To: Design office
Subject: Delivery robot for our hotels

We run delivery robots in hotels, own them and repair them ourselves. We need a new one with two closed compartments that takes food, towels and parcels from the front desk to guest rooms, riding the lifts on its own. We'll take 2,000 a year.

One compartment must take a bag 230 wide, 240 deep and 260 mm high, the other a parcel 230 x 240 x 190 mm, with 5 kg in each. A 250 ml drink that tips over must not leave its compartment. The goods stay locked in if the power fails.

Lifts are crowded, so the robot has to turn round within a 700 mm circle and stay under 1,200 mm high. Guests stand or sit right in front of it, so opening it must take no room outside its own outline. A compartment opens within 4 s, never presses on a hand with more than 50 N, and lets no 12 mm finger reach its drive.

It travels at 1 m/s for 6 hours between charges, on carpet and tile, up 5 degree ramps, over 10 mm thresholds and 30 mm lift gaps. It must detect people and luggage across the whole half circle ahead, and also low things such as shoes. A standing person must be able to reach an emergency stop, which halts it within 0.5 m.

Our docks are already installed. Each has two sprung contacts on its centre line, minus at 104 mm and plus at 130 mm above the floor, and gives up to 29.2 V and 5 A.

Two people have to lift the robot into a van, so keep it under 55 kg. One technician must be able to change the battery in the hotel, with hand tools and without laying the robot down.

# The design

## What lifts, ramps and thresholds ask

I assume 45 kg empty and 55 kg loaded, or 540 N. A 5 degree ramp takes 540 x sin 5° = 47 N. With about 11 N of rolling resistance that is 58 N, or 2.4 N m at each of two 165 mm wheels.

The threshold is harder. A 75 mm castor against a 10 mm edge needs 0.93 of its load as push. The heavier castor pair carries about 160 N, so the push is 149 N, or 6.1 N m a wheel for a moment. A 30 mm gap needs only 0.44 of the load.

## Turning inside 700 mm

The body is 420 x 490 mm with 70 mm corners.

| Choice | Option | At the brief's limits | Verdict |
|---|---|---|---|
| Driven wheels | at one end, two castors | far corner sweeps about 810 mm, with the axle 115 mm from the end | loses |
| | midway, four castors | 588 mm circle | chosen |
| Wheel mounting | rigid | hangs 5 mm clear with one castor pair on a 10 mm step | loses |
| | 100 mm swing arm, pivot level with the axle | 6.1 N m shifts the tyre load by 61 N | loses |
| | upright slide | drive torque leaves the tyre load alone | chosen |
| Doors | hinged | swing into the guest's room | loses |
| | upper slides up, lower down | top edge at 1,309 mm; lower edge 6 mm above the floor | loses |
| | upper slides down, lower up behind it | both stay inside the outline | chosen |

The crossing doors allow only one bay to be open at a time, which suits deliveries to different rooms.

## Wheels that keep their grip

Each tyre bears 120 N: 86 N from the spring and the rest from the wheel module's own weight. At a friction of 0.7 the pair grips with 168 N, against the 149 N needed. At 2.5 N/mm a 5 mm rise of the body costs each tyre 12.5 N, and the wheels move 16 mm each way.

An inline gear motor about 100 mm long behind each wheel would leave 95 mm between the two, and the battery is 150 mm wide. I therefore use direct-drive hub motors, rated at 5 N m with a 12 N m peak.

Each axle is clamped in a cast slider with four ball bushes on two 12 mm rods, 96 mm apart. The bush centres are 42 mm apart in height. At the 12 N m peak a tyre pushes with 145 N at the floor, 160 mm below the middle of the bushes. That loads each lower bush with 145 x 0.16 / 0.042 / 2 + 145 / 4 = 312 N. A 540 N shock at the tyre, 47 mm out from the rods, gives 302 N at right angles to that. Each bush is rated at 410 N, so it carries either load, but both at once come to 434 N. The driver must therefore be held to 8 N m a wheel, which brings that to 367 N; that case is to be tested.

## Doors that meet hands

Each door hangs on four carriages on two profile rails. A worm gear motor drives a 66 mm pinion and a rack on one side. Its worm is meant to hold the door without power, and so to be the lock too. At 100 mm/s, the longer travel of 305 mm takes 3.1 s.

The motor could give 1.8 / 0.033 = 54.5 N, so its current is limited to give 36 N upward and 18 N downward. The upper door weighs about 14 N, so the hardest press is 18 + 14 = 32 N, as it opens.

Both doors' carriers run through one 7.7 mm slit in each front corner, between two black extrusions. No cable moves with a door.

## Seeing ahead

The robot travels with its doors behind. A lidar looks out through a 25 mm slot between base and body. Only four 18 mm spacers and the cable trunk cross the slot, all behind the forward half circle. A camera behind the brow of a recess, 953 mm up, looks down at 45 degrees and meets the floor about 0.94 m ahead of the shell. Three ultrasonic sensors sit low in the same face.

## Pieces at 2,000 a year

| Pieces | Material | Process | What it asks of the shape |
|---|---|---|---|
| Shells, skirts, doors, cap, battery tub | PC-ABS | injection moulding | 3 mm walls (tub 2.5), draft, thin ribs |
| Bay liners, spill trays | PP | injection moulding | 2 degrees of draft in the bays |
| Base plate | S235 steel, 4 mm | laser, tapped | flat; its weight sits low |
| Deck, floor, side and back plates | 5052 aluminium | laser | flat, 3 or 4 mm |
| Door carriers, shelves | 5052 aluminium | laser and bend | one thickness |
| Clevises, seam straps | S355 steel | laser and bend | room for bends beside threads |
| Door posts, jambs, uprights | 6063-T6 | extrusion | constant section |
| Posts, slot spacers | 6061-T6 | turning | round |
| Wheel sliders, hubs | A356 | gravity die casting, machined | draft, stock on seats |
| Hub covers | A380 | die casting, turned | thin, even wall |
| Axles | C45 | turning, milling, grinding | stepped seats |
| Racks | 6061-T6 | sawn and milled | straight bar |
| Pinions | S355 | laser blank, hobbed | flat in the bore |

Motors, tyres, bearings, castors, dampers, rails, battery, computers, sensors and switches are bought.

## Power, stopping and cables

The docks' 29.2 V suits eight iron phosphate cells in series: 25.6 V and 20 Ah, or 512 Wh. At 60 W that is 8.5 hours when new.

One contact of the stop button tells the motor driver to brake. The other drops the relays for wheels and doors. A holding feed keeps the driver alive for 0.7 s, in which a stop from 1 m/s needs 1.43 m/s². That is 79 N, within the tyres' grip.

The trunk cables cross the slot in two grommets. The motor leads leave through the hollow axles, with slack for the wheel travel. Each skirt's leads have a loop that lets it come right off before it is unplugged.

## Building it, and changing the battery

The base is built upward from its plate: posts, castors, battery, wheel modules, electronics, then the deck with the lidar. The upper frame is bolted on through the slot spacers. Cap, door drives, liners, doors and outer jambs follow, then the shells, and the skirts last.

To change the battery, the technician removes both skirts (four side screws each), unplugs the pack's two leads and takes out the tray's four screws. The tray sinks 34 mm to the floor. The pack's top is then at 94.5 mm and slides out under the base plate, whose underside is at 100 mm, with two stud ends in the way that reach down to 98 mm.

## Check against the brief

| Target | Verdict |
|---|---|
| 700 mm circle; under 1,200 mm high | met: 588 and 1,050 mm; the wider base has to keep within the circle |
| Under 55 kg | 45 kg estimated, without the wider base and the brakes; to be weighed with them. Handholds for two people are still to be drawn |
| Goods 230 x 240 x 260 and x 190 mm | met: 254 x 266 mm of flat tray, 290 and 210 mm high |
| 5 kg in each compartment | designed for; to be tested |
| 250 ml spill | open: the tray is 18 mm deep inside and holds about 0.9 litre on the level. On a 5 degree climb the bay floor's own 2 degrees add to the slope, and it holds 0.5 x 18 x (18 / tan 7°) x 261 mm = 0.34 litre; 12 mm would hold only 0.15 litre there. In a full stop down that ramp, 11 degrees to the tray, it holds 0.21 litre, so it must be at least 20 mm deep. It must also fill the 16 to 26 mm on each side, where a falling cup can pour onto a floor that slopes to the door, and needs a cup holder at its back, as a cup that falls forward near the door can pour over the sill |
| Locked without power | not shown: the motor's maker must warrant a self-locking worm and the pull it bears; if a hand can pull harder, each door needs a latch |
| No room outside the outline | met: the doors stay between 286 and 1,004 mm up, within the 420 x 490 mm body |
| Opens within 4 s | met by calculation: 3.1 s |
| At most 50 N on a hand | 32 N calculated; to be tested |
| 12 mm finger | met: 7.7 mm slit |
| 1 m/s; 6 hours | motor speed fits; 8.5 hours calculated without the brakes' current; to be tested with it |
| 5 degree ramp | 2.4 of 5 N m calculated; to be tested |
| Carpet and tile | rated torque leaves 2 x 5 / 0.0825 - 47 = 74 N for rolling on a ramp; drag and run time on carpet to be measured |
| 10 mm threshold, 30 mm gap | grip enough for the gap, not surely for the threshold: 168 - 149 = 19 N, of which rolling takes up to 11 N, and 4 kg more on the castors would take it all (0.93 x 20 N on the heavier pair), so the springs must be set to the new weight; to be tested |
| Half circle ahead; low things | lidar's view clear; camera to be tested. Its field has to be drawn, and cameras added wherever shoes at the sides escape it |
| Stop in reach, within 0.5 m | button 922 mm up; 0.35 m calculated on the level, to be tested; missed on a ramp, where it creeps on |
| Dock | met: contacts at 104 and 130 mm |
| Battery change, robot standing | met by the clearances; to be tried by one person |
| Riding lifts alone | lift radio fitted; the buyer has to be asked which lift controls it meets |
| 2,000 a year | processes chosen for it |

Weak spots, and what must change:

- The small footprint limits a sideways push. Some 50 to 60 N at 1 m height overturns the empty robot (441 N x 0.113 to 0.138 m, by the way its castors point). It could fall on a child, so castors and skirts must spread wider within the 700 mm circle; how far has to be worked out, at 4.4 N gained for each 10 mm a side.
- It brakes well only when travelling sensors first, so it reverses at a creep.
- There is no friction brake. After a stop on a slope it creeps against its shorted motors, and when dead it can be pushed only slowly. Each wheel needs a spring-applied holding brake of 3 N m, with a hand release: the slope asks 47 x 0.0825 / 2 = 1.9 N m, and the weight will grow. Its place has to be found, as hub and slider are only 2 to 6 mm apart, and held open the two must draw well under 512 / 6 - 60 = 25 W.
- There is no bumper switch and no sensing edge on the doors. Limited force has to do that work at the doors, but the wheels can push with 168 N. Each skirt needs a bumper switch, clear of the dock contacts, that makes the driver brake at once and then lets the robot only creep away from what it touched; its force on a leg has to be tested.

The model that follows still lacks the wider base, the brakes and the bumper switches, and also the handholds and the larger spill trays with cup holders. Please don't release it before all five are in.

design.py (build123d, millimetres) builds the pieces and their assembly, and ends with product, the parts list, where each made piece names the folder of its shop programs. Its other words: bodies: what moves as one, the first standing still; joins: how the copies of a body hold; joints: a tree, each at 0 in the pose drawn; flexible: thin and springy; stops: copies that meet at the end of a range; loops: pins that close a linkage; couples: gears, screws, belts and cables; rolls: how it runs on the floor; springs: their two ends; order: each copy with the way it comes from, and how far; show: about six seconds of the product at work; along: threaded on before the wire is fixed; carries: the load of its use; yearly: how many are made in a year; spec: the ratings, loads, sizes and flows of such a product; drives: what moves each axis; tools: tool points with their payload; harnesses: wires and cables with their ends, holds and runs, cut to length. Part 1 of 5:

FILE: design.py
"""Hotel delivery robot: two bays behind sliding doors, on a sprung differential drive."""

import functools
import math

from build123d import *


# Outer form; heights are above the floor. Front names the side with the doors, -y, and rear the side with the sensors, +y.
# The robot travels sensors first, and turns on the spot to offer its doors.
WIDTH, LENGTH, HEIGHT = 420, 490, 1050
CORNER = 70
WALL = 3
DRAFT = 0.6
FACE_Y = LENGTH / 2
CORNER_X, CORNER_Y = WIDTH / 2 - CORNER, FACE_Y - CORNER
SEAM = 1
BOSS_D, PILOT_D, PILOT_DEPTH = 6.5, 2.4, 9.5  # for ST2.9 screws
RIB_T, RIB_H, SIDE_RIB_H = 1.6, 5, 18
SHELL_GAP = 0.5  # from a shell to the edges of the plates that back it

# Skirts
SKIRT_Z, SKIRT_TOP = 28, 224
SKIRT_SHOULDER, SKIRT_FLANGE = 10, 15
NOSE_RIB_XS, NOSE_RIB_H, NOSE_RIB_L, NOSE_PLAY = (-130, -45, 45, 130), 12, 10, 0.2  # pairs of ribs take the base plate's edge between them
SEAM_STRAP_W, SEAM_STRAP_T, SEAM_STRAP_Z, SEAM_STRAP_X = 40, 3, 32, 182  # a strap behind each seam hangs from the deck
SKIRT_SCREW_Y, SKIRT_SCREW_ZS = 11, (48, 190)
FRONT_LIGHT_Z, REAR_LIGHT_Z, LIGHT_H, LIGHT_FROM, LIGHT_TO = 168, 182, 18, 90, 202
LIGHT_BOARD_Y, LIGHT_BOSSES = 226, (100, 156)
EYE_Z, EYE_W, EYE_H, EYE_R, EYE_BEVEL, EYE_FLARE = 158, 38, 34, 16, 1.8, 60
SLIT_Z, SLIT_W, SLIT_H = 200, 36, 7
WINDOW_W, WINDOW_H, WINDOW_T, WINDOW_Z = 52, 78, 2, 172
SCOOP_Z, SCOOP_W, SCOOP_LEAN, SCOOP_FLARE = 170, 96, 7, 30
CONTACT_ZS, CONTACT_W, CONTACT_H, CONTACT_T = (104, 130), 38, 12, 4
CONTACT_PITCH, CONTACT_SINK, TERMINAL_H, TERMINAL_HOLE = 22, 2, 4, 7.5

# Body shells
BODY_Z, BODY_TOP = 249, 1005
BODY_MID = (BODY_Z + BODY_TOP) / 2
BAND_TOP, BAND_EDGE, BAND_LEDGE = 283, 6, 44
BRACKET_X, BRACKET_Y, BRACKET_Z = 72, 228, 268  # where the band is held
RECESS_W, RECESS_DEPTH, RECESS_TOP, RECESS_FOOT, RECESS_FLANK = 262, 22, 962, 310, 8
LENS_SLOT_W, LENS_SLOT_H = 60, 12
SONAR_XS, SONAR_Z, SONAR_W, SONAR_H = (-142, 0, 142), 272, 44, 14
REAR_SCREWS, REAR_SEAT_Y, REAR_FLARE = [(-88, 797), (88, 797)], 217, 38
REAR_RIB_Z, REAR_RIB_T, REAR_RIB_H = 285, 2.2, 16  # stiffens the lower edge, above the sonars; thick enough to fill so far from the gates
SIDE_SCREWS = [(y, z) for y in (-50, 50) for z in (-235, 235)]  # about the body's middle
SEAM_SCREW_Y, SEAM_ZS = 162, (-358, 0, 358)  # brackets join the rear shell to the side shells
SEAM_BOSS_X, SEAM_BOSS_Y, SEAM_BOSS_PITCH, SEAM_BRACKET_W = 182, 212, 14, 26
SIDE_RIB_YS, SIDE_RIB_ZS, SIDE_RIB_FROM, SIDE_RIB_L = (-68, 68, 146), (-340, -170, 0, 170, 340), -84, 700
WELL_D, WELL_WALL = 10, 2.2
DISH_AT, DISH_D, DISH_DEPTH, DISH_FLARE = (136, 295), 46, 32, 17  # takes the stop button, high on the right, and the key switch, low on the left
SWITCH_HOLE, SWITCH_NOTCH = 22.3, (3.2, 1.8)  # IEC 60947-5-1

# Doors
UPPER_Z, UPPER_TOP, UPPER_TRAVEL, UPPER_LIP = 591, 1004, 305, 13
LOWER_Z, LOWER_TOP, LOWER_TRAVEL, LOWER_INSET = 286, 612, 280, 16
DOOR_EDGE, DOOR_GAP = 4, 2
DOOR_SEAT_Y, UPPER_LIP_Y, LOWER_LIP_Y = 194, 190, 216
UPPER_MID, LOWER_MID = 792, 462  # midway between the carriages, doors shut
UPPER_BOSS_X, LOWER_BOSS_X, DOOR_FLOAT = 199, 182, 0.8
UPPER_BOSS_ZS, LOWER_BOSS_ZS = (-170, -135, 135, 170), (-125, 0, 125)  # a carrier's screws

# Jambs close the front corners but for one slit, under 8 wide (EN 16005), in which both doors' carriers run
JAMB_Y, JAMB_SLIT, JAMB_PLAY = -188.5, (187.6, 195.3), 0.5
INNER_JAMB_X, INNER_JAMB_T, INNER_JAMB_Z = 176.5, 1.2, 284.5
JAMB_WALL, JAMB_NOSE_W, JAMB_KNEE, JAMB_WEB_Y, JAMB_BACK_Y = 1.3, 6.7, (205.5, -179), -165, -151
JAMB_SPACER, JAMB_SCREW_Y, JAMB_SCREW_ZS, JAMB_ACCESS = 22, -159.5, (-369, -305, 305, 369), 8.5  # beyond the carriers' travel
JAMB_LIP, TONGUE_T, TONGUE_PLAY = 4, 1.5, 0.2  # a groove in the outer jamb holds the side shell's front edge

# Cap and screen
CAP_Z, CAP_RIM, CAP_BEVEL, CAP_EDGE = 1006, 8, 40, 4
EAVES_Z, RIDGE_Y = 1020, -20
FRONT_SLOPE = math.degrees(math.atan2(HEIGHT - EAVES_Z, FACE_Y + RIDGE_Y))
REAR_SLOPE = math.degrees(math.atan2(HEIGHT - EAVES_Z, FACE_Y - RIDGE_Y))
GLASS_W, GLASS_L, GLASS_R, GLASS_T, GLASS_Y = 278, 168, 10, 2, -117
MASK_T, PICTURE_W, PICTURE_L = 2, 226, 146
CAP_BOSSES = [(x, y) for x in (-176, 176) for y in (-90, 68)]
CAP_BOSS_D, CAP_PILOT_D = 8.4, 3.35  # for ST4.2 screws
BUTTON_Y, BUTTON_Z = 150, 1010
PUSH_BUTTONS = {"power button": (-39, BUTTON_Y), "release button": (39, BUTTON_Y)}
BUTTON_WELL_W, BUTTON_WELL_L, BUTTON_WELL_R = 112, 44, 12
LID_W, LID_L, LID_T, LID_R, LID_RIM = 128, 60, 2.5, 20, 8
GASKET_T, GASKET_SQUEEZE = 3, 1
LOCK_Z, LOCK_SEAT_D, LOCK_FLARE = 1029.5, 18, 15
KEEPER_W, KEEPER_L, KEEPER_T, KEEPER_SCREWS = 48, 28, 1.5, [(-19, 0), (19, 0)]
AERIALS = [(130, 165), (120, 30), (60, 30)]

# Screws. Those that go into metal are bought with a locking patch (DIN 267-28), and drawn plain
CLEAR = {3: 3.4, 4: 4.5, 5: 5.5, 6: 6.6, 8: 9}
PITCH = {3: 0.5, 4: 0.7, 5: 0.8, 6: 1, 8: 1.25}
BUTTON_HEAD = {3: (5.7, 1.65, 2), 4: (7.6, 2.2, 2.5), 5: (9.5, 2.75, 3), 6: (10.5, 3.3, 4), 8: (14, 4.4, 5)}  # ISO 7380: diameter, height, key
CAP_HEAD = {3: (5.5, 3, 2.5), 6: (10, 6, 5), 8: (13, 8, 6)}  # ISO 4762
PAN_HEAD = {2.9: (5.5, 2.4), 4.2: (8, 3.1)}  # ISO 7049
WASHER_M8 = (8.4, 16, 1.6)  # ISO 7089
LOCK_NUT = {4: (7, 2.9, 5), 8: (13, 6.8, 9.2)}
CLINCH_BODY, CLINCH_SHANK = (7.9, 2), (5.4, 0.9)  # self-clinching nut M4: diameter, height
STUD_L, STUD_HEAD, STUD_NECK = 12, (5.9, 0.3), (4.08, 1)  # flush-head clinch stud M4; its head is drawn on the sheet that it sinks into
SLEEVE = (3.2, 6)  # round spacers for M3: bore, outside

# Base frame
BASE_T, BASE_Z = 4, 100
WHEEL_WINDOW, HUB_WINDOW, CONTACT_NOTCH = (139, 195.5), (199, 48), (60, 14)
BASE_TOP = BASE_Z + BASE_T
DECK_Z, DECK_T, DECK_INSET = 219, 4, 18
DECK_TOP = DECK_Z + DECK_T
FLOOR_Z, FLOOR_T, FLOOR_INSET = 248, 4, WALL + SHELL_GAP
FLOOR_TOP = FLOOR_Z + FLOOR_T
POSTS, POST_D, POST_THREAD = [(x, y) for x in (-150, 150) for y in (-115, 115)], 18, 20
SPIGOT_D, SPIGOT_H, SPIGOT_PLAY = 13, 3, 0.3
CASTORS = [(x, y) for x in (-138, 138) for y in (-175, 175)]  # as far out as they can swivel inside the skirts
BULKHEAD_Y, BULKHEAD_W, BULKHEAD_TOP, BULKHEAD_FOOT = 222, 140, 212, 24
BULKHEAD_SCREWS = [(-50, -205), (50, -205)]
PLATE_T = 3  # aluminium plates and brackets
TRUNK_AT, TRUNK_HOLE, GROMMET_HOLE = (140, 150), 30, 20
MOTOR_LEAD_AT, EARTH_AT, TIE_H = (118, 86), (175, 168), 4

# Battery and electronics
BATTERY_W, BATTERY_L, BATTERY_H = 150, 200, 90  # eight 40135 cells in two layers: low enough to slide out under the base plate
TUB_Z, TUB_WALL, TUB_R, TUB_PLAY, TUB_WINDOW = 36, 2.5, 7, 1, (162, 212)
TUB_PEGS, TUB_PEG_D = [(0, y) for y in (-70, 0, 70)], 5.2  # they locate the tub on its tray
BATTERY_Z = TUB_Z + TUB_WALL
STRAP_T, STRAP_FLANGE, TRAY_W, LID_STRAP_W = 2, 20, 112, 156
TRAY_SCREWS = [(x, y) for x in (-40, 40) for y in (-118, 118)]
LID_SCREWS = [(x, y) for x in (-93, 93) for y in (-60, 60)]
DRIVER_W, DRIVER_L, DRIVER_H, DRIVER_HOLES = 97, 150, 31, (70, 140)
BATTERY_PAD, BATTERY_SQUEEZE = (140, 152, 8), 2.5
DRIVER_Z = BATTERY_Z + BATTERY_H + BATTERY_PAD[2] - BATTERY_SQUEEZE + STRAP_T
EAR_T, UNIT_THREAD = 2, 5  # mounting flanges and tapped holes of the bought units
PC_Y, PC_W, PC_L, PC_H, PC_HOLES = -152, 150, 86, 42, (164, 50)
BOARD_T, BOARD_GAP, BOARD_R, BOARD_HOLE = 1.6, 8, 2, 3.2
POWER_Y, POWER_W, POWER_L = 168, 200, 110
POWER_HOLES = [(x, y) for x in (-88, 0, 88) for y in (-50, 50)]
DOOR_BOARD_Z, DOOR_BOARD_W, DOOR_BOARD_L = 620, 130, 86
DOOR_BOARD_HOLES = [(x, y) for x in (-60, 60) for y in (-38, 38)]
LIGHT_BOARD_W, LIGHT_BOARD_L = 76, 18
LIDAR_Y, LIDAR_W, LIDAR_DROP, LIDAR_HOLES, LIDAR_DECK_HOLES = 165, 77, 15, (56, 56), (104, 64)
EYE_HOLES, SLIT_HOLES = [(-20, EYE_Z), (20, EYE_Z)], [(-14, SLIT_Z), (14, SLIT_Z)]
HEAD_PC_Z, HEAD_PC_W, HEAD_PC_L, HEAD_PC_H, HEAD_PC_HOLES = 760, 120, 84, 24, (100, 98)
SPEAKER_AT, SPEAKER_FEET, SPEAKER_GAP, GRILLE_HOLE, GRILLE_PITCH = (-70, 135), (58, 58), 10, 8, 11
SONAR_Y, SONAR_EAR = 220, (14, -16)
CAMERA_BACK, CAMERA_HOLES, CAMERA_FOOT_Z = 30, 45, 850  # rear camera's back lies so far behind the recess's ceiling

# Hub motors, along the axle from the tyre's middle, outward positive
TRACK, WHEEL_D, TYRE_W = 340, 165, 45
AXLE_Z = WHEEL_D / 2
HUB_D, MAGNET_D, STATOR_D, STACK = 135, 120, 105, 26
HUB_BOLT_R, HUB_BOLTS, COVER_T = 63.75, 6, 3.5
INNER_BEARING, INNER_BEARING_AT = (17, 22.8, 35, 10), -28  # 6003: bore, inner ring, outside, width
OUTER_BEARING, OUTER_BEARING_AT = (12, 17.1, 28, 8), 14  # 6001
HUB_SEAT, COVER_SEAT = OUTER_BEARING[2] - 0.02, INNER_BEARING[2] - 0.02  # N7, for outer rings that turn
SEAT_PLAY, WAVE_WASHER, WAVE_H = 0.01, (12.2, 17, 0.3), 0.6  # g6 for the standing inner rings; a wave washer preloads the 6001
AXLE_D, AXLE_FLAT, AXLE_END, AXLE_BORE = 16, 6.5, -62, 8
AXLE_COLLAR_D, STATOR_SEAT_D, AXLE_SLOT, AXLE_FLAT_L = 22, 20, (-16, -2), 30.5
AXLE_CHAMFER, AXLE_BORE_END, AXLE_SLOT_W = 0.4, -6, 8.4
HUB_THREAD, COVER_SPIGOT, COVER_PLAY, ENCODER_D = 8, 2, 0.04, (44, 56)

# Suspension: each wheel's slider runs on two upright rods between base plate and deck; its heights are above the axle
SLIDER_X, SLIDER_W, SLIDER_DRAFT, WHEEL_TRAVEL = 123, 30, 2, 16
ROD_D, ROD_PITCH, ROD_THREAD, ROD_HOLE = 12, 96, 15, 6.1
ROD_L = DECK_Z - BASE_TOP
BUSH_D, BUSH_L, BUSH_PLAY = 21, 30, 0.02  # linear ball bush 12
TOWER_W, TOWER_FOOT, TOWER_TOP, SADDLE_W, SADDLE_H = 30, 41, 113, 40, 31
STEM_W = ROD_PITCH - TOWER_W
LUG_T, LUG_W, LUG_FOOT, FORK_W = 10, 26, 11, 21  # the damper's fork straddles a lug
CLAMP_L, CLAMP_T, CLAMP_PITCH, CLAMP_THREAD = 46, 5, 30, 13
PIN_D, PIN_PLAY, PIN_HEAD, CLIP_D = 10, 0.05, (14, 2), 8
PIN_END, CLIP_PLAY, CLIP_GROOVE, LEAD_IN = 4, 0.5, 1.05, 0.4
CLEVIS_W, CLEVIS_T, CLEVIS_L, CLEVIS_PITCH, CLEVIS_DROP = 40.4, 4, 26, 13, 15
DAMPER_L, SPRING_D, SPRING_WIRE, SPRING_SEATS = 100, 32, 2.5, (18, 24)
SPRING_RATE, SPRING_SET = 2.5, 86  # N/mm and N: each tyre bears 120 N, and the castors half of the empty robot's weight
DAMPER_Z = DECK_Z - CLEVIS_DROP - DAMPER_L

# Upper frame; a post's sizes start at its inner front corner and at its middle height
FRAME_H, FRAME_X = 750, 166
FRAME_TOP = FLOOR_TOP + FRAME_H
DOOR_POST_Y, DOOR_POST_L, DOOR_POST_STEP = -163, 58, 29
LOWER_SEAT, UPPER_SEAT = (10, 14), (22, 43.5)  # the rails' places on the post
POST_PORTS, POST_FACE_X, POST_WEB_Y, POST_RUN_OUT = [(16.5, 33), (17, 53)], 5, 33, 1.2
UPRIGHT, UPRIGHT_Y, SLOT_LIP, PORT_THREAD = 20, 94, 1.8, 15  # 20 x 20 profile with 6 mm slots
SIDE_PLATE_ZS = (-340, -130, 130, 340)
SIDE_WINDOWS = [(-20, -288, 190, 66), (5, -97, 140, 236), (5, 139, 140, 152), (-20, 288, 190, 66),
                (-136, 7, 100, 158)]  # middle and size; the last clears the door drives
BACK_Y, BACK_Z, BACK_H, BACK_ZS = UPRIGHT_Y + UPRIGHT / 2, 715, 320, (575, 855)
BACK_HOLES = [(-100, 660), (100, 660)]
TOP_PLATE_Y, TOP_WINDOW_W = (-196, 107), 292

# Door guides and drives
RAIL_L, RAIL_PITCH, RAIL_W, RAIL_H, RAIL_SINK = 625, 25, 12, 8, 4.5  # miniature profile rail 12
CARRIAGE_L, CARRIAGE_W, CARRIAGE_H, CARRIAGE_HOLES, CARRIAGE_THREAD = 45.4, 27, 13, (20, 20), 4.5
RAIL_SCREWS, CARRIAGE_ZS = (-225, -100, 0, 100, 225), (-100, 100)
UPPER_STOPS, LOWER_STOPS, STOP_L, STOP_T = (-275, 300), (-300, 250), 24.6, 2.5
CARRIER_T, CARRIER_END = 1.5, 7
JOGGLE_Y, JOGGLE_TO, CARRIER_NOSE_X, CARRIER_EAR = -137, (196, -150), 193, 22  # the upper carrier steps in behind the outer jamb
MODULE, PINION_TEETH, PINION_W, BACKLASH = 1.5, 44, 8, 0.4
PINION_R = MODULE * PINION_TEETH / 2
RACK_W, UPPER_RACK, LOWER_RACK, RACK_SCREWS, RACK_THREAD = 10, (363, 22), (335, 10), (-113, 0, 113), 4.3  # length and height
PINION_X = FRAME_X + LOWER_SEAT[0] + CARRIAGE_H - LOWER_RACK[1] + MODULE - PINION_R
UPPER_PINION_Z, LOWER_PINION_Z, PINION_OUT = 640, 602, 10
GEARBOX_HOLES = [(x, y) for x in (-35, 13) for y in (-15, 15)]
GEAR_SHAFT, PINION_PLAY = (8, 7), 0.05  # diameter, and size over the flat
PINION_HOLES, PINION_HOLE = (28, 28), 12  # a key reaches the gearbox's screws through them
DRIVE_SCREW_Z, SWITCH_Z, DOWEL_Z, SWITCH_T = 62, 49, 32, 7.5  # each side of the pinion
GEARBOX_BOSS, DOWEL_D, DOWEL_L, DOWEL_HOLE = 13, 3, 8, 3.1  # boss and dowels set the gears' centre distance
DRIVE_HEAD_X = FRAME_X + POST_FACE_X - PINION_X

# Bays
BAY_W, BAY_DEPTH, BAY_R, BAY_WALL, BAY_DRAFT = 320, 300, 20, 2.5, 2
UPPER_BAY, LOWER_BAY = (684, 315), (300, 235)  # sill and height of the openings
UPPER_FASCIA, LOWER_FASCIA, FASCIA_W = (617, 1004), (286, 616), 352
LINER_SCREW_ZS, LINER_SPACER, SPACER = (-317, -107, 107, 317), 40, 30  # about the body's middle
FASCIA_Y = DOOR_POST_Y - LINER_SPACER - INNER_JAMB_T - BAY_WALL
SHELF_Y, SHELF_L, SHELF_T, SHELF_FLANGE, SHELF_HOLES = -10, 120, 3, 28, (40, 19)
PAD_W, PAD_L, PAD_T = 260, 20, 6
SPILL_W, SPILL_L, SPILL_H, SPILL_WALL = 268, 280, 20, 2  # deep enough to hold a 250 ml drink on a 5 degree climb
MAT_W, MAT_L, MAT_R, MAT_T, MAT_HOLE = 240, 250, 10, 1, 20
SILL_W, SILL_H, SILL_T, SILL_LIP, SILL_SCREWS = 240, 22, 2, 8, [(-100, -9), (100, -9)]  # keeps the tray in its bay

# Bought units, as their catalogues give them
CASTOR_D, CASTOR_W, CASTOR_H, CASTOR_OFF, CASTOR_HUB, CASTOR_AXLE = 75, 25, 100, 25, 32, 8  # wheel, tread, height, trail, hub, axle bolt
CASTOR_PL, CASTOR_PW, CASTOR_PT, CASTOR_HX, CASTOR_HY, CASTOR_HOLE = 77, 67, 2.5, 61.5, 51.5, 8.2  # top plate and its holes
CASTOR_T, CASTOR_RACE, CASTOR_RH = 2.5, 50, 9  # fork's sheet, swivel bearing
SPEAKER_W, SPEAKER_DEEP, SPEAKER_CUT, SPEAKER_PITCH, SPEAKER_HOLE = 52, 32, 48, 42, 3.4  # frame, cut-out and screw holes
SPEAKER_TRAY, SPEAKER_MAG, SPEAKER_MAG_T, SPEAKER_MAG_ID, SPEAKER_PLATE = 18, 40, 8, 20, 3  # basket, magnet and pole plates
ESTOP_D, ESTOP_COLLAR, ESTOP_COLLAR_H, ESTOP_HEAD, ESTOP_HEAD_H, ESTOP_RISE, ESTOP_TRAVEL = 22, 29.5, 11, 30, 19, 39, 5
ESTOP_PANEL, ESTOP_MAX_PANEL, ESTOP_NUT, ESTOP_NUT_H = 2, 5, 29, 6
ESTOP_DEEP, ESTOP_BLOCK_W, ESTOP_BLOCK_L, ESTOP_BLOCKS, ESTOP_SCREW = 47, 10, 38, 2, 5.5  # contact blocks
KEY_BARREL, KEY_BEZEL, KEY_RIM, KEY_FACE, KEY_NUT_H, KEY_DEPTH = 22, 30, 9, 19, 5, 45
PUSH_BARREL, PUSH_HEAD, PUSH_HEAD_H, PUSH_BUTTON, PUSH_RAISE, PUSH_TRAVEL = 16, 18, 2, 12, 0.3, 2.5
PUSH_THREAD_L, PUSH_DEPTH, PUSH_TABS, PUSH_TAB_L, PUSH_NUT, PUSH_PANEL = 15, 26, [(-4, 0), (0, 0), (4, 0)], 7, 18, 2
PUSH_SEAL = 0.5
LOCK_D, LOCK_FLATS, LOCK_L, LOCK_HEAD, LOCK_PLUG, LOCK_NUT_H, LOCK_CAM = 12, 10.6, 10, (15, 2), 8, 2.5, (8, 22, 1.5)
KEEPER_Z = LOCK_Z - LOCK_L


def grid(dx, dy, at=(0, 0)):
    """The four corners of a hole pattern."""
    return [(at[0] + i * dx / 2, at[1] + j * dy / 2) for i in (-1, 1) for j in (-1, 1)]


def shifted(points, dx=0, dy=0):
    return [(x + dx, y + dy) for x, y in points]


def front(y, z=0):
    """A plane that faces -y; its sketch has x to the right and height upward from z."""
    return Plane((0, y, z), (1, 0, 0), (0, -1, 0))


def level(z):
    return Plane.XY.offset(z)


def circles(plane, points, d):
    with BuildSketch(plane) as sketch:
        with Locations(*points):
            Circle(d / 2)
    return sketch.sketch


def oblongs(plane, points, w, h, r):
    with BuildSketch(plane) as sketch:
        with Locations(*points):
            RectangleRounded(w, h, r) if r else Rectangle(w, h)
    return sketch.sketch


def outline(plane, points, r=0):
    with BuildSketch(plane) as sketch:
        Polygon(*points, align=None)
        if r:
            fillet(sketch.vertices(), r)
    return sketch.sketch


def cones(plane, points, d, length, draft):
    """Bosses or core pins that stand on the plane and widen by the draft."""
    wide = d / 2 + length * math.tan(math.radians(draft))
    return [Solid.make_cone(d / 2, wide, length, Plane(plane.from_local_coords(p), plane.x_dir, plane.z_dir)) for p in points]


def turned(points):
    """A body of revolution about z from (radius, z) corners; a third number rounds the corner."""
    with BuildPart() as body:
        with BuildSketch(Plane.XZ) as section:
            Polygon(*[p[:2] for p in points], align=None)
            for x, z, r in [p for p in points if len(p) == 3]:
                fillet(section.vertices().sort_by_distance((x, z))[0], r)
        revolve(axis=Axis.Z)
    return body.part


def bent(plane, path, t, width):
    """Sheet of thickness t along its middle line, with inside radii of t, as wide each side of the plane."""
    with BuildPart() as sheet:
        with BuildSketch(plane):
            with BuildLine():
                FilletPolyline(*path, radius=1.5 * t)
                offset(amount=t / 2, side=Side.LEFT)
            make_face()
            with BuildLine():
                FilletPolyline(*path, radius=1.5 * t)
                offset(amount=t / 2, side=Side.RIGHT)
            make_face()
        extrude(amount=width / 2, both=True)
    return sheet.part


# Shells. Each is drawn facing -y, from its own lower edge; the rear ones are turned round when fitted.
def wrap(inset, z0, z1, y_end, top=0, bottom=0, side_draft=0):
    """The front of the robot's outline, set in by inset, back to y_end; top and bottom are edge radii."""
    lean = FACE_Y * math.tan(math.radians(DRAFT))
    half, nose = WIDTH / 2 - inset, inset - FACE_Y
    narrow = half + nose * math.tan(math.radians(side_draft))
    with BuildPart() as body:
        with BuildSketch(level(z0 - 2 * lean)) as plan:
            Polygon((-half, 0), (-narrow, nose), (narrow, nose), (half, 0), align=None)
            fillet(plan.vertices().group_by(Axis.Y)[0], CORNER - inset)
        extrude(amount=z1 - z0 + 4 * lean)
        flare = lean * (FACE_Y + 1) / FACE_Y
        side = [(-FACE_Y - 1, z0 - lean + flare), (0, z0 - lean), (0, z1 + lean), (-FACE_Y - 1, z1 + lean - flare)]
        extrude(outline(Plane.YZ, side), amount=WIDTH, both=True, mode=Mode.INTERSECT)
        for radius, end in ((top, -1), (bottom, 0)):
            if radius:
                fillet(body.faces().sort_by(Axis.Z)[end].edges().sort_by(Axis.Y)[:-1], radius)
        if y_end < 0:
            split(bisect_by=front(y_end), keep=Keep.TOP)
    return body.part


def light_opening(play):
    """The right corner light's window, drawn along the pull and wider inside."""
    with BuildPart() as opening:
        shape = oblongs(front(-CORNER_Y - 8), [((LIGHT_FROM + LIGHT_TO) / 2, 0)], LIGHT_TO - LIGHT_FROM + 1 - 2 * play, LIGHT_H + 1 - 2 * play, 6 - play)
        extrude(shape, amount=CORNER, taper=DRAFT)
    return opening.part


@functools.cache
def skirt_form():
    return wrap(0, 0, SKIRT_TOP - SKIRT_Z, -SEAM / 2, SKIRT_SHOULDER, side_draft=DRAFT)


def nose_ribs():
    """They carry the skirt's nose on the base plate; their mouths are flared, to find its edge."""
    wall, slot = Plane((0, WALL - FACE_Y, BASE_Z + BASE_T / 2 - SKIRT_Z), (-1, 0, 0), (0, 1, 0)), BASE_T + 2 * NOSE_PLAY
    with BuildPart() as pairs:
        spots = [(x, way * (slot + NOSE_RIB_H) / 2) for x in NOSE_RIB_XS for way in (-1, 1)]
        extrude(oblongs(wall.offset(-1), spots, RIB_T + 0.2, NOSE_RIB_H, 0), amount=NOSE_RIB_L + 1, taper=DRAFT)
        extrude(oblongs(wall.offset(NOSE_RIB_L / 2), [(0, 0)], WIDTH, slot, 0), amount=NOSE_RIB_L, taper=-30, mode=Mode.SUBTRACT)
    return pairs.part


def skirt_half(light_z):
    """What the two skirts share: wall, top flange, ribs and the windows of the lights."""
    high = SKIRT_TOP - SKIRT_Z
    with BuildPart() as room:
        add(wrap(WALL, -10, high - WALL, 0, SKIRT_SHOULDER - WALL, side_draft=DRAFT))
        add(nose_ribs(), mode=Mode.SUBTRACT)
        add(wrap(SKIRT_FLANGE, high - 10, high + 10, 0, side_draft=DRAFT))
    window = Pos(Z=light_z - SKIRT_Z) * light_opening(0)
    with BuildPart() as skirt:
        add(skirt_form())
        add(room.part, mode=Mode.SUBTRACT)
        add([window, window.mirror(Plane.YZ)], mode=Mode.SUBTRACT)
    return skirt.part


def eye_bevel():
    with BuildPart() as bevel:
        extrude(oblongs(front(EYE_BEVEL - FACE_Y, -SKIRT_Z), [(0, EYE_Z)], EYE_W - 1, EYE_H - 1, EYE_R - 0.5), amount=WALL, taper=-EYE_FLARE)
    return bevel.part


def front_skirt_moulding():
    inside = front(WALL + 0.5 - FACE_Y, -SKIRT_Z)
    with BuildPart() as skirt:
        add(skirt_half(FRONT_LIGHT_Z))
        extrude(oblongs(inside, [(0, EYE_Z)], EYE_W, EYE_H, EYE_R), amount=2 * WALL, taper=2, mode=Mode.SUBTRACT)
        add(eye_bevel(), mode=Mode.SUBTRACT)
        extrude(oblongs(inside, [(0, SLIT_Z)], SLIT_W, SLIT_H, 3), amount=2 * WALL, taper=2, mode=Mode.SUBTRACT)
    return skirt.part


def contact_pockets():
    outside = Plane((0, -FACE_Y, -SKIRT_Z), (-1, 0, 0), (0, 1, 0))
    with BuildPart() as pockets:
        extrude(oblongs(outside, [(0, z) for z in CONTACT_ZS], CONTACT_W + 0.8, CONTACT_H + 0.8, 5.4), amount=CONTACT_SINK, taper=2)
    return pockets.part


def skirt_scoop(grow):
    """The panel that leans in between the rear lights; grow gives its inner face."""
    lean, widen = math.radians(SCOOP_LEAN), grow * math.tan(math.radians(45 - SCOOP_FLARE / 2))
    floor = Plane((0, -FACE_Y, SCOOP_Z - SKIRT_Z), (1, 0, 0), (0, -math.cos(lean), math.sin(lean))).offset(-grow)
    with BuildPart() as scoop:
        extrude(oblongs(floor, [(0, 30)], SCOOP_W + 2 * widen, 70, 0), amount=12, taper=-SCOOP_FLARE)
    return scoop.part


def rear_skirt_moulding():
    inside = Plane((0, WALL - FACE_Y, -SKIRT_Z), (-1, 0, 0), (0, 1, 0))
    with BuildPart() as skirt:
        add(skirt_half(REAR_LIGHT_Z))
        add(skirt_scoop(WALL) & skirt_form())
        add(skirt_scoop(0), mode=Mode.SUBTRACT)
        extrude(oblongs(inside, [(0, z) for z in CONTACT_ZS], CONTACT_W + 5, CONTACT_H + 5, 7.5), amount=CONTACT_SINK, taper=5)
        add(contact_pockets(), mode=Mode.SUBTRACT)
        holes = [(side * CONTACT_PITCH / 2, z) for side in (-1, 1) for z in CONTACT_ZS]
        add(cones(inside.offset(-WALL), holes, CLEAR[3], 2 * WALL, 1), mode=Mode.SUBTRACT)
        add(cones(inside.offset(-WALL), [(0, z) for z in CONTACT_ZS], TERMINAL_HOLE, 2 * WALL, 1), mode=Mode.SUBTRACT)
    return skirt.part


SKIRT_HOLES = [(-SKIRT_SCREW_Y, z - SKIRT_Z) for z in SKIRT_SCREW_ZS]


def drilled_skirt(moulding):
    with BuildPart() as skirt:
        add(moulding)
        extrude(circles(Plane.YZ, SKIRT_HOLES, CLEAR[4]), amount=WIDTH, both=True, mode=Mode.SUBTRACT)
    return skirt.part


def make_front_skirt():
    return drilled_skirt(front_skirt_moulding())


def make_rear_skirt():
    return drilled_skirt(rear_skirt_moulding())


def light_guide_form():
    """The lens that fills the window, and the flange behind the skirt's wall, before they are cored."""
    back = -CORNER_Y - 25
    with BuildPart() as flange:
        add(wrap(WALL, -30, 30, back - 6, side_draft=DRAFT))
        extrude(oblongs(front(back), [(LIGHT_FROM + 50, 0)], 112, LIGHT_H + 12, 6), amount=50, taper=1, mode=Mode.INTERSECT)
    with BuildPart() as guide:
        add(wrap(0, -30, 30, back, side_draft=DRAFT))
        add(light_opening(0.2), mode=Mode.INTERSECT)
        add(flange.part)
    return guide.part


def make_light_guide():
    seat, spots = front(-LIGHT_BOARD_Y), [(x, 0) for x in LIGHT_BOSSES]
    with BuildPart() as room:
        add(wrap(2.2, -40, 40, 0, side_draft=DRAFT))
        add(light_opening(2.2), mode=Mode.INTERSECT)
        add(wrap(WALL + 2, -40, 40, 0, side_draft=DRAFT))
        add(cones(seat, spots, BOSS_D - 0.5, 20, 1), mode=Mode.SUBTRACT)
    with BuildPart() as guide:
        add(light_guide_form())
        add(room.part, mode=Mode.SUBTRACT)
        add(cones(seat, spots, PILOT_D, 13, -DRAFT), mode=Mode.SUBTRACT)
    return guide.part


def make_sensor_window():
    with BuildPart() as window:
        extrude(oblongs(Plane.XY, [(0, 0)], WINDOW_W, WINDOW_H, 5), amount=WINDOW_T)
    return window.part


def make_charging_contact():
    with BuildPart() as contact:
        extrude(oblongs(Plane.XY, [(0, 0)], CONTACT_W, CONTACT_H, 5), amount=CONTACT_T)
        with GridLocations(CONTACT_PITCH / 2, 0, 3, 1):
            Hole(3 / 2)
    return contact.part


def lip_gap(inset, high, y):
    """The room behind y, where a shell's lips at top and bottom are cut back to inset."""
    with BuildPart() as gap:
        add(wrap(inset, -10, high + 10, 0))
        split(bisect_by=front(-y), keep=Keep.BOTTOM)
    return gap.part


def band_form():
    return wrap(0, 0, BAND_TOP - BODY_Z, -CORNER_Y - SEAM, BAND_EDGE)


def make_front_band():
    high, seat, spots = BAND_TOP - BODY_Z, front(-BRACKET_Y, -BODY_Z), [(-BRACKET_X, BRACKET_Z), (BRACKET_X, BRACKET_Z)]
    with BuildPart() as room:
        add(wrap(WALL, -10, high - WALL, 0, BAND_EDGE - WALL))
        add(cones(seat, spots, BOSS_D, 16, 1), mode=Mode.SUBTRACT)
        add(wrap(BAND_LEDGE, 0, high + 10, 0))
        add(lip_gap(WALL, high, UPPER_LIP_Y))  # for the jambs
    with BuildPart() as band:
        add(band_form())
        add(room.part, mode=Mode.SUBTRACT)
        add(cones(seat, spots, PILOT_D, 13, -DRAFT), mode=Mode.SUBTRACT)
    return band.part


def ribs(wall, across, upright, high):
    """Stiffening ribs on a wall's inner plane: (places, length) of the level and of the upright ones."""
    with BuildPart() as net:
        extrude(oblongs(wall.offset(-1), across[0], across[1], RIB_T, 0), amount=high + 1, taper=DRAFT)
        extrude(oblongs(wall.offset(-1), upright[0], RIB_T, upright[1], 0), amount=high + 1, taper=DRAFT)
    return net.part


def door_ribs(inset, high):
    wall = Plane((0, inset + WALL - FACE_Y, high / 2), (-1, 0, 0), (0, 1, 0))
    return ribs(wall, ([(0, k * high / 4) for k in (-1, 0, 1)], 2 * CORNER_X), ([(-CORNER_X / 2, 0), (CORNER_X / 2, 0)], high - 24), RIB_H)


def door_bosses(x, mid, heights):
    return [(side * x, mid + z) for side in (-1, 1) for z in heights]


def upper_door_form():
    return wrap(0, 0, UPPER_TOP - UPPER_Z, -CORNER_Y - DOOR_GAP, DOOR_EDGE, DOOR_EDGE)


def make_upper_door():
    high, seat, spots = UPPER_TOP - UPPER_Z, front(-DOOR_SEAT_Y, -UPPER_Z), door_bosses(UPPER_BOSS_X, UPPER_MID, UPPER_BOSS_ZS)
    with BuildPart() as room:
        add(wrap(WALL, WALL, high - WALL, 0, DOOR_EDGE - WALL, DOOR_EDGE - WALL))
        add(wrap(UPPER_LIP, -10, high + 10, 0))
        add(lip_gap(WALL, high, UPPER_LIP_Y))  # for the jambs
        add(cones(seat, spots, BOSS_D - 0.5, 26, DRAFT), mode=Mode.SUBTRACT)
        add(door_ribs(0, high), mode=Mode.SUBTRACT)
    with BuildPart() as door:
        add(upper_door_form())
        add(room.part, mode=Mode.SUBTRACT)
        add(cones(seat, spots, PILOT_D, 12, -DRAFT), mode=Mode.SUBTRACT)
    return door.part


def lower_door_form():
    return wrap(LOWER_INSET, 0, LOWER_TOP - LOWER_Z, -DOOR_SEAT_Y, DOOR_EDGE, DOOR_EDGE)


def make_lower_door():
    high, seat, spots = LOWER_TOP - LOWER_Z, front(-DOOR_SEAT_Y, -LOWER_Z), door_bosses(LOWER_BOSS_X, LOWER_MID, LOWER_BOSS_ZS)
    with BuildPart() as room:
        add(wrap(LOWER_INSET + WALL, WALL, high - WALL, 0, DOOR_EDGE - WALL, DOOR_EDGE - WALL))
        add(lip_gap(LOWER_INSET + WALL + 1.5, high, LOWER_LIP_Y))  # for the liners
        add(cones(seat, spots, BOSS_D - 0.5, 18, DRAFT), mode=Mode.SUBTRACT)
        add(door_ribs(LOWER_INSET, high), mode=Mode.SUBTRACT)
    with BuildPart() as door:
        add(lower_door_form())
        add(room.part, mode=Mode.SUBTRACT)
        add(cones(seat, spots, PILOT_D, PILOT_DEPTH, -DRAFT), mode=Mode.SUBTRACT)
    return door.part


SIDE_SEAT, DISH_FLOOR = level(FRAME_X + SPACER + WALL - WIDTH / 2), level(WALL - DISH_DEPTH)
SEAM_SCREWS = [(SEAM_SCREW_Y, z) for z in SEAM_ZS]
SEAM_BOSSES = [(side * SEAM_BOSS_X, BODY_MID + z + k * SEAM_BOSS_PITCH / 2) for side in (-1, 1) for z in SEAM_ZS for k in (-1, 1)]
SIDE_WELLS = SIDE_SCREWS + SEAM_SCREWS


def side_dish(grow):
    """The hollow round a switch; grow gives its inner face."""
    widen = grow * math.tan(math.radians(45 - DISH_FLARE / 2))
    with BuildPart() as dish:
        add(cones(DISH_FLOOR.offset(-grow), [DISH_AT], DISH_D + 2 * widen, DISH_DEPTH + 1, DISH_FLARE))
        fillet(dish.edges().sort_by(Axis.Z)[0], 2 + grow)
    return dish.part


def side_shell_form():
    """The side shell lies flat, show face up: x runs to the robot's rear, y upward."""
    edge, tip = JAMB_LIP + SEAM / 2, JAMB_WALL + SEAM / 2
    with BuildPart() as panel:
        extrude(oblongs(Plane.XY, [(edge / 2, 0)], 2 * CORNER_Y - edge, BODY_TOP - BODY_Z, 2), amount=WALL, taper=2)
        add(side_dish(0), mode=Mode.SUBTRACT)
        fillet(panel.edges().group_by(Axis.Z)[-1], 1)
        extrude(oblongs(Plane.XY, [(tip + JAMB_LIP / 2 - CORNER_Y, 0)], JAMB_LIP, FRAME_H - 2 * JAMB_PLAY, 1), amount=TONGUE_T, taper=2)
    return panel.part


def make_side_shell():
    across = [((SIDE_RIB_FROM + SIDE_RIB_YS[-1]) / 2, z) for z in SIDE_RIB_ZS], SIDE_RIB_YS[-1] - SIDE_RIB_FROM
    with BuildPart() as shell:
        add(side_shell_form())
        add(ribs(Plane((0, 0, 0), (1, 0, 0), (0, 0, -1)), across, ([(y, 0) for y in SIDE_RIB_YS], SIDE_RIB_L), SIDE_RIB_H))
        add(cones(SIDE_SEAT, SIDE_WELLS, WELL_D + 2 * WELL_WALL, 1 - SIDE_SEAT.origin.Z, 2))
        add(cones(SIDE_SEAT.offset(WELL_WALL), SIDE_WELLS, WELL_D, 20, 2), mode=Mode.SUBTRACT)
        add(cones(SIDE_SEAT, SIDE_WELLS, CLEAR[4], WALL, 2), mode=Mode.SUBTRACT)
        add(side_dish(WALL))
        add(side_dish(0), mode=Mode.SUBTRACT)
        add(cones(DISH_FLOOR.offset(-WALL), [DISH_AT], SWITCH_HOLE, WALL, 1), mode=Mode.SUBTRACT)
        notch = oblongs(DISH_FLOOR, shifted([DISH_AT], dy=SWITCH_HOLE / 2), SWITCH_NOTCH[0], 2 * SWITCH_NOTCH[1], 0)
        extrude(notch, amount=-WALL, mode=Mode.SUBTRACT)
    return shell.part


def rear_recess(grow):
    """The wedge that lets the rear camera see the floor; grow gives its inner face."""
    flank = math.atan2(RECESS_FLANK, RECESS_DEPTH)
    half, floor = RECESS_W / 2 + grow / math.cos(flank), RECESS_DEPTH + grow - FACE_Y
    brow = RECESS_TOP - BODY_Z + grow * math.sqrt(2)
    run = (RECESS_TOP - RECESS_DEPTH - RECESS_FOOT) / RECESS_DEPTH
    knee = brow - RECESS_DEPTH - grow
    with BuildPart() as wedge:
        side = [(-FACE_Y - 1, brow + 1), (-FACE_Y - 1, knee - (floor + FACE_Y + 1) * run), (floor, knee)]
        extrude(outline(Plane.YZ, side), amount=RECESS_W, both=True)
        plan = [(side * (half - depth * math.tan(flank)), depth - FACE_Y) for side, depth in ((-1, -5), (1, -5), (1, 40), (-1, 40))]
        extrude(outline(level(-100), plan), amount=HEIGHT, mode=Mode.INTERSECT)
        fillet([e for e in wedge.edges() if e.center().Y > -FACE_Y and abs(e.center().X) < 1], 6 + grow)
    return wedge.part


@functools.cache
def rear_shell_form():
    with BuildPart() as body:
        add(wrap(0, 0, BODY_TOP - BODY_Z - SEAM / 2, -CORNER_Y - SEAM))
        add(rear_recess(0), mode=Mode.SUBTRACT)
        add(cones(front(-REAR_SEAT_Y - WELL_WALL, -BODY_Z), REAR_SCREWS, WELL_D, 12, REAR_FLARE), mode=Mode.SUBTRACT)
    return body.part


def make_rear_shell():
    seat, feet = front(-REAR_SEAT_Y, -BODY_Z), front(-SEAM_BOSS_Y, -BODY_Z)
    wall = Plane((0, WALL - 1 - FACE_Y, -BODY_Z), (-1, 0, 0), (0, 1, 0))
    with BuildPart() as room:
        add(wrap(WALL, -10, BODY_TOP, 0))
        add(rear_recess(WALL), mode=Mode.SUBTRACT)
        add(cones(seat, REAR_SCREWS, WELL_D + WALL, 12, REAR_FLARE), mode=Mode.SUBTRACT)
        add(cones(feet, SEAM_BOSSES, BOSS_D - 0.5, 20, DRAFT), mode=Mode.SUBTRACT)
        extrude(oblongs(wall, [(0, REAR_RIB_Z)], WIDTH, REAR_RIB_T, 0), amount=REAR_RIB_H + 1, taper=DRAFT, mode=Mode.SUBTRACT)
    with BuildPart() as shell:
        add(rear_shell_form())
        add(room.part, mode=Mode.SUBTRACT)
        add(cones(seat, REAR_SCREWS, CLEAR[4] + 0.2, WALL, -2), mode=Mode.SUBTRACT)
        add(cones(feet, SEAM_BOSSES, PILOT_D, 15.5, -DRAFT), mode=Mode.SUBTRACT)
        extrude(oblongs(seat, [(x, SONAR_Z) for x in SONAR_XS], SONAR_W + 1, SONAR_H + 1, 6.2), amount=30, taper=1, mode=Mode.SUBTRACT)
        extrude(oblongs(seat, [(0, RECESS_TOP - RECESS_DEPTH / 2 + 1)], LENS_SLOT_W, LENS_SLOT_H, 4), amount=30, taper=1, mode=Mode.SUBTRACT)
    return shell.part


def roof_plane(y, z=0):
    """The cap's outer face above y, for a cap whose lower edge is at z."""
    slope = math.radians(FRONT_SLOPE if y < RIDGE_Y else -REAR_SLOPE)
    return Plane((0, y, z + HEIGHT - CAP_Z + (y - RIDGE_Y) * math.tan(slope)), (1, 0, 0), (0, -math.sin(slope), math.cos(slope)))


def button_well(grow):
    mouth = Plane((0, BUTTON_Y, HEIGHT - CAP_Z - 10), (1, 0, 0), (0, 0, -1))
    with BuildPart() as well:
        extrude(oblongs(mouth, [(0, 0)], BUTTON_WELL_W + 2 * grow, BUTTON_WELL_L + 2 * grow, BUTTON_WELL_R + grow),
                amount=HEIGHT - 10 - BUTTON_Z + grow, taper=2)
        fillet(well.edges().group_by(Axis.Z)[0], 2 + grow)
    return well.part


@functools.cache
def cap_form(inset):
    """The hipped roof with its recesses for screen, lid and buttons; inset gives its inner face."""
    knee = CAP_RIM - inset * math.tan(math.radians(CAP_BEVEL / 2))
    with BuildPart() as cap:
        extrude(oblongs(level(-inset), [(0, 0)], WIDTH - 2 * inset, LENGTH - 2 * inset, CORNER - inset), amount=knee + inset, taper=1.5)
        extrude(cap.faces().sort_by(Axis.Z)[-1], amount=HEIGHT - CAP_Z, taper=CAP_BEVEL)
        for y in (-FACE_Y, FACE_Y):
            split(bisect_by=roof_plane(y).offset(-inset), keep=Keep.BOTTOM)
        fillet(cap.edges().sort_by(Axis.Z)[-1], 30 - inset)
        slopes = [f for f in cap.faces() if f.normal_at().Z > 0.95]
        fillet([e for f in slopes for e in f.edges() if abs(e.center().X) > 1 or abs(e.center().Y) > CORNER_Y], CAP_EDGE + 1 - inset)
        fillet([e for e in cap.edges() if abs(e.bounding_box().min.Z - knee) < 0.01 and e.bounding_box().size.Z < 0.01], CAP_EDGE + 1 - inset)
        for y, w, l, r, depth in ((GLASS_Y, GLASS_W, GLASS_L, GLASS_R, GLASS_T + MASK_T), (BUTTON_Y, LID_W, LID_L, LID_R, LID_T + GASKET_T - GASKET_SQUEEZE)):
            more = inset + 0.3 + (depth + 1) * math.tan(math.radians(10))
            extrude(oblongs(-roof_plane(y).offset(1), [(0, 0)], w + 2 * more, l + 2 * more, r + more), amount=depth + 1 + inset, taper=10, mode=Mode.SUBTRACT)
        add(button_well(inset), mode=Mode.SUBTRACT)
    return cap.part


def keeper_bosses():
    """Their holes are blind, so that the well stays tight."""
    seat = Plane((0, BUTTON_Y, KEEPER_Z - CAP_Z), (1, 0, 0), (0, 0, -1))
    with BuildPart() as bosses:
        add(cones(seat, KEEPER_SCREWS, BOSS_D - 0.5, KEEPER_Z - BUTTON_Z + 1, 1))
        add(cones(seat, KEEPER_SCREWS, PILOT_D, PILOT_DEPTH + 1, -DRAFT), mode=Mode.SUBTRACT)
    return bosses.part


def make_top_cap():
    seat = level(FRAME_TOP + PLATE_T - CAP_Z)
    with BuildPart() as bosses:
        add(cones(seat, CAP_BOSSES, CAP_BOSS_D, HEIGHT - CAP_Z, DRAFT))
        add(cones(seat, CAP_BOSSES, CAP_PILOT_D, HEIGHT - CAP_Z, -DRAFT), mode=Mode.SUBTRACT)
        for y in (-FACE_Y, FACE_Y):
            split(bisect_by=roof_plane(y).offset(-WALL / 2), keep=Keep.BOTTOM)
    with BuildPart() as cap:
        add(cap_form(0) - cap_form(WALL))
        add(bosses.part)
        extrude(oblongs(Plane.XY, [(0, GLASS_Y + 1)], PICTURE_W + 14, PICTURE_L + 12, 3), amount=HEIGHT - CAP_Z, taper=1, mode=Mode.SUBTRACT)
        add(cones(level(BUTTON_Z - CAP_Z - WALL), PUSH_BUTTONS.values(), 16.2, WALL, 1), mode=Mode.SUBTRACT)
        add(keeper_bosses())
    return cap.part


LID, LOCK = roof_plane(BUTTON_Y, CAP_Z).offset(-LID_T).location, Pos(0, BUTTON_Y, LOCK_Z)
LOCK_SEAT = Plane(LID.inverse() * LOCK)


def lock_section(d, flats):
    with BuildSketch() as section:
        Circle(d / 2)
        Rectangle(flats, d, mode=Mode.INTERSECT)
    return section.sketch


def button_lid_form():
    with BuildPart() as lid:
        extrude(oblongs(Plane.XY, [(0, 0)], LID_W, LID_L, LID_R), amount=LID_T, taper=2)
        add(cones(LOCK_SEAT, [(0, 0)], LOCK_SEAT_D, 2 * LID_T, LOCK_FLARE), mode=Mode.SUBTRACT)
    return lid.part

def make_button_lid():
    """It covers the two buttons that only staff use. Its lock stands upright on a level seat, and draws it down on its gasket."""
    under, gap = Plane((0, 0, 0), (1, 0, 0), (0, 0, -1)), 2
    with BuildPart() as lid:
        for inset, taper, mode in ((gap, 2, Mode.ADD), (gap + RIB_T, -1, Mode.SUBTRACT)):
            rim = oblongs(under, [(0, 0)], BUTTON_WELL_W - 2 * inset, BUTTON_WELL_L - 2 * inset, BUTTON_WELL_R - inset)
            extrude(rim, amount=LID_RIM, taper=taper, mode=mode)
        add(cones(LOCK_SEAT.offset(-LID_T), [(0, 0)], LOCK_SEAT_D + 4, 2 * LID_T, LOCK_FLARE))
        split(bisect_by=level(LID_T / 2), keep=Keep.BOTTOM)
        add(button_lid_form())
        add(cones(LOCK_SEAT, [(0, 0)], LOCK_SEAT_D, 2 * LID_T, LOCK_FLARE), mode=Mode.SUBTRACT)
        extrude(lock_section(LOCK_D + 0.5, LOCK_FLATS + 0.2), amount=LID_RIM, both=True, mode=Mode.SUBTRACT)
    return lid.part


def make_lid_gasket():
    with BuildPart() as gasket:
        with BuildSketch():
            RectangleRounded(LID_W, LID_L, LID_R)
            RectangleRounded(BUTTON_WELL_W, BUTTON_WELL_L, BUTTON_WELL_R, mode=Mode.SUBTRACT)
        extrude(amount=GASKET_T)
    return gasket.part


def make_lock_keeper():
    """The lock's cam drops through the slot, and a quarter turn brings it under the plate."""
    with BuildPart() as keeper:
        with BuildSketch():
            RectangleRounded(KEEPER_W, KEEPER_L, 6)
            RectangleRounded(LOCK_CAM[1] + 2, LOCK_CAM[0] + 2, 2, mode=Mode.SUBTRACT)
            add(holes([(LOCK_D + 1.5, [(0, 0)]), (CLEAR[3], KEEPER_SCREWS)]), mode=Mode.SUBTRACT)
        extrude(amount=KEEPER_T)
    return keeper.part


def bay_room(bay, grow):
    """A bay's hollow from its mouth at y = 0, with the sill at z = 0; grow gives the liner's outside."""
    with BuildPart() as room:
        mouth = Plane((0, 0, bay[1] / 2), (-1, 0, 0), (0, 1, 0))
        extrude(oblongs(mouth, [(0, 0)], BAY_W + 2 * grow, bay[1] + 2 * grow, BAY_R + grow), amount=BAY_DEPTH + grow, taper=BAY_DRAFT)
        fillet(room.faces().sort_by(Axis.Y)[-1].edges(), 6 + grow)
    return room.part


def liner_screws(bay):
    return [(side * (FRAME_X + POST_FACE_X), BODY_MID + z) for side in (-1, 1) for z in LINER_SCREW_ZS if bay[0] < BODY_MID + z < sum(bay)]


def liner(bay, fascia):
    face = Plane((0, 0, -bay[0]), (-1, 0, 0), (0, 1, 0))
    with BuildPart() as tub:
        add(bay_room(bay, BAY_WALL))
        extrude(oblongs(face, [(0, sum(fascia) / 2)], FASCIA_W, fascia[1] - fascia[0], 3), amount=BAY_WALL, taper=2)
        add(bay_room(bay, 0), mode=Mode.SUBTRACT)
        add(cones(face, liner_screws(bay), CLEAR[4], BAY_WALL, 2), mode=Mode.SUBTRACT)
        add(cones(front(PILOT_DEPTH), SILL_SCREWS, BOSS_D - 0.5, PILOT_DEPTH - 1, 1))
        add(cones(front(PILOT_DEPTH), SILL_SCREWS, PILOT_D, PILOT_DEPTH, -DRAFT), mode=Mode.SUBTRACT)
    return tub.part


def make_upper_liner():
    return liner(UPPER_BAY, UPPER_FASCIA)


def make_lower_liner():
    return liner(LOWER_BAY, LOWER_FASCIA)


def make_sill_strip():
    """The bay's sill lies on y = 0."""
    with BuildPart() as strip:
        extrude(oblongs(Plane.XY, [(0, SILL_LIP - SILL_H / 2)], SILL_W, SILL_H, 6), amount=SILL_T)
        with Locations(*SILL_SCREWS):
            Hole(CLEAR[3] / 2)
    return strip.part


def spill_form(inset):
    with BuildPart() as dish:
        rim = Plane((0, 0, SPILL_H), (1, 0, 0), (0, 0, -1))
        extrude(oblongs(rim, [(0, 0)], SPILL_W - 2 * inset, SPILL_L - 2 * inset, 20 - inset), amount=SPILL_H - inset, taper=8)
        fillet(dish.edges().group_by(Axis.Z)[0], 5 - inset)
    return dish.part


def make_tray_mat():
    with BuildPart() as mat:
        extrude(oblongs(Plane.XY, [(0, 0)], MAT_W, MAT_L, MAT_R), amount=MAT_T)
        Hole(MAT_HOLE / 2)
    return mat.part


def make_spill_tray():
    with BuildPart() as tray:
        add(spill_form(0))
        add(spill_form(SPILL_WALL), mode=Mode.SUBTRACT)
    return tray.part


# Base
CASTOR_SCREWS = [p for at in CASTORS for p in grid(CASTOR_HY, CASTOR_HX, at)]
STRAP_SCREWS = grid(2 * SEAM_STRAP_X, 2 * SKIRT_SCREW_Y)
RODS = grid(2 * SLIDER_X, ROD_PITCH)
DAMPER_SCREWS = [(side * SLIDER_X + k * CLEVIS_PITCH / 2, 0) for side in (-1, 1) for k in (-1, 1)]
FRAME_SCREWS = [(side * x, y) for side in (-1, 1) for x, y in [*shifted(POST_PORTS, FRAME_X, DOOR_POST_Y), (FRAME_X + UPRIGHT / 2, UPRIGHT_Y)]]
BRACKET_FEET = [(-7, 15), (7, 15)]
BRACKET_SCREWS = [(x + dx, dy - BRACKET_Y) for x in (-BRACKET_X, BRACKET_X) for dx, dy in BRACKET_FEET]
SONARS = [(x, SONAR_Y if x else SONAR_Y + 3) for x in SONAR_XS]
SONAR_SCREWS = [(x + side * SONAR_EAR[0], y + SONAR_EAR[1]) for x, y in SONARS for side in (-1, 1)]
CAMERA_FEET = [(-16, CAMERA_FOOT_Z), (16, CAMERA_FOOT_Z)]


def holes(sizes):
    """A sketch of round holes from (diameter, places) pairs."""
    with BuildSketch() as sketch:
        for d, places in sizes:
            with Locations(*places):
                Circle(d / 2)
    return sketch.sketch


def skirt_side(y):
    """Half the skirts' width, so far from the seam."""
    return WIDTH / 2 - y * math.tan(math.radians(DRAFT))


STRAP_BACK = skirt_side(SEAM_STRAP_W / 2) - WALL - SEAM_STRAP_T


def make_base_plate():
    """Its edge backs the skirts all round, and passes outside the wheels."""
    inset = WALL + SHELL_GAP
    nose = FACE_Y - inset
    half = [(skirt_side(abs(y)) - inset, y) for y in (-nose, 0, nose)]
    with BuildPart() as plate:
        with BuildSketch() as plan:
            Polygon(*half, *[(-x, -y) for x, y in half], align=None)
            fillet([v for v in plan.vertices() if abs(v.Y) > 1], CORNER - inset)
            RectangleRounded(*TUB_WINDOW, 4, mode=Mode.SUBTRACT)
            with GridLocations(sum(WHEEL_WINDOW), 0, 2, 1):
                RectangleRounded(WHEEL_WINDOW[1] - WHEEL_WINDOW[0], WHEEL_D + 11, 6, mode=Mode.SUBTRACT)
            with GridLocations(2 * HUB_WINDOW[0] - 20, 0, 2, 1):
                RectangleRounded(20, HUB_WINDOW[1], 3, mode=Mode.SUBTRACT)
            with GridLocations(2 * STRAP_BACK + 20, 0, 2, 1):  # seam straps
                RectangleRounded(20, SEAM_STRAP_W + 3, 1, mode=Mode.SUBTRACT)
            with GridLocations(2 * SLIDER_X, 0, 2, 1):  # wheel sliders
                RectangleRounded(SLIDER_W + 14, STEM_W + 7, 5, mode=Mode.SUBTRACT)
            with Locations((0, PC_Y)):  # air for the computer
                RectangleRounded(110, 44, 8, mode=Mode.SUBTRACT)
            with Locations((0, nose)):
                RectangleRounded(CONTACT_NOTCH[0], 2 * CONTACT_NOTCH[1], 6, mode=Mode.SUBTRACT)
            add(holes([(CLEAR[8], CASTOR_SCREWS + POSTS), (36, CASTORS), (ROD_HOLE, RODS),
                       (4, TRAY_SCREWS + LID_SCREWS + BULKHEAD_SCREWS + grid(*PC_HOLES, (0, PC_Y)) + [EARTH_AT]), (3, shifted(POWER_HOLES, dy=POWER_Y)),
                       (TRUNK_HOLE, [(side * MOTOR_LEAD_AT[0], MOTOR_LEAD_AT[1]) for side in (-1, 1)])]), mode=Mode.SUBTRACT)
        extrude(amount=BASE_T)
    return plate.part


STRAP_PATH = [(STRAP_BACK + SEAM_STRAP_T / 2, SEAM_STRAP_Z - DECK_Z), (STRAP_BACK + SEAM_STRAP_T / 2, -SEAM_STRAP_T / 2), (SEAM_STRAP_X - 8, -SEAM_STRAP_T / 2)]


def make_seam_strap():
    """Both skirts are screwed to it from the side; the base plate's edge backs it beside the hub. The deck's underside is z = 0."""
    spots = [(end * SKIRT_SCREW_Y, z - DECK_Z) for end in (-1, 1) for z in SKIRT_SCREW_ZS]
    with BuildPart() as strap:
        add(bent(Plane.XZ, STRAP_PATH, SEAM_STRAP_T, SEAM_STRAP_W))
        fillet(strap.edges().filter_by(Axis.X).group_by(Axis.Z)[0], 5)
        extrude(circles(Plane.YZ, spots, 4), amount=WIDTH, mode=Mode.SUBTRACT)
        extrude(circles(Plane.XY, STRAP_SCREWS[2:], 4), amount=-SEAM_STRAP_T, mode=Mode.SUBTRACT)
    return strap.part


def make_deck():
    with BuildPart() as deck:
        with BuildSketch():
            RectangleRounded(WIDTH - 2 * DECK_INSET, LENGTH - 2 * DECK_INSET, CORNER - DECK_INSET)
            with Locations((0, LIDAR_Y)):
                RectangleRounded(LIDAR_W + 3, LIDAR_W + 3, 11, mode=Mode.SUBTRACT)
            add(holes([(SPIGOT_D, POSTS), (CLEAR[6], RODS), (CLEAR[4], DAMPER_SCREWS + STRAP_SCREWS + grid(*LIDAR_DECK_HOLES, (0, LIDAR_Y))),
                       (TRUNK_HOLE, [TRUNK_AT])]), mode=Mode.SUBTRACT)
        extrude(amount=DECK_T)
    return deck.part


def make_lidar_deck():
    with BuildPart() as deck:
        with BuildSketch():
            RectangleRounded(LIDAR_DECK_HOLES[0] + 14, LIDAR_DECK_HOLES[1] + 14, 6)
            add(holes([(CLEAR[4], grid(*LIDAR_DECK_HOLES)), (CLEAR[3], grid(*LIDAR_HOLES))]), mode=Mode.SUBTRACT)
        extrude(amount=PLATE_T)
    return deck.part


def make_body_floor():
    with BuildPart() as floor:
        with BuildSketch():
            RectangleRounded(WIDTH - 2 * FLOOR_INSET, LENGTH - 2 * FLOOR_INSET, CORNER - FLOOR_INSET)
            add(holes([(CLEAR[8], POSTS), (CLEAR[5], FRAME_SCREWS), (4, [*BRACKET_SCREWS, *SONAR_SCREWS, EARTH_AT]), (3, grid(*SPEAKER_FEET, SPEAKER_AT)),
                       (GRILLE_HOLE, [SPEAKER_AT]), (TRUNK_HOLE, [TRUNK_AT])]), mode=Mode.SUBTRACT)
            with Locations(SPEAKER_AT):  # grille
                for ring in (1, 2):
                    with PolarLocations(GRILLE_PITCH * ring, 6 * ring):
                        Circle(GRILLE_HOLE / 2, mode=Mode.SUBTRACT)
        extrude(amount=FLOOR_T)
    return floor.part
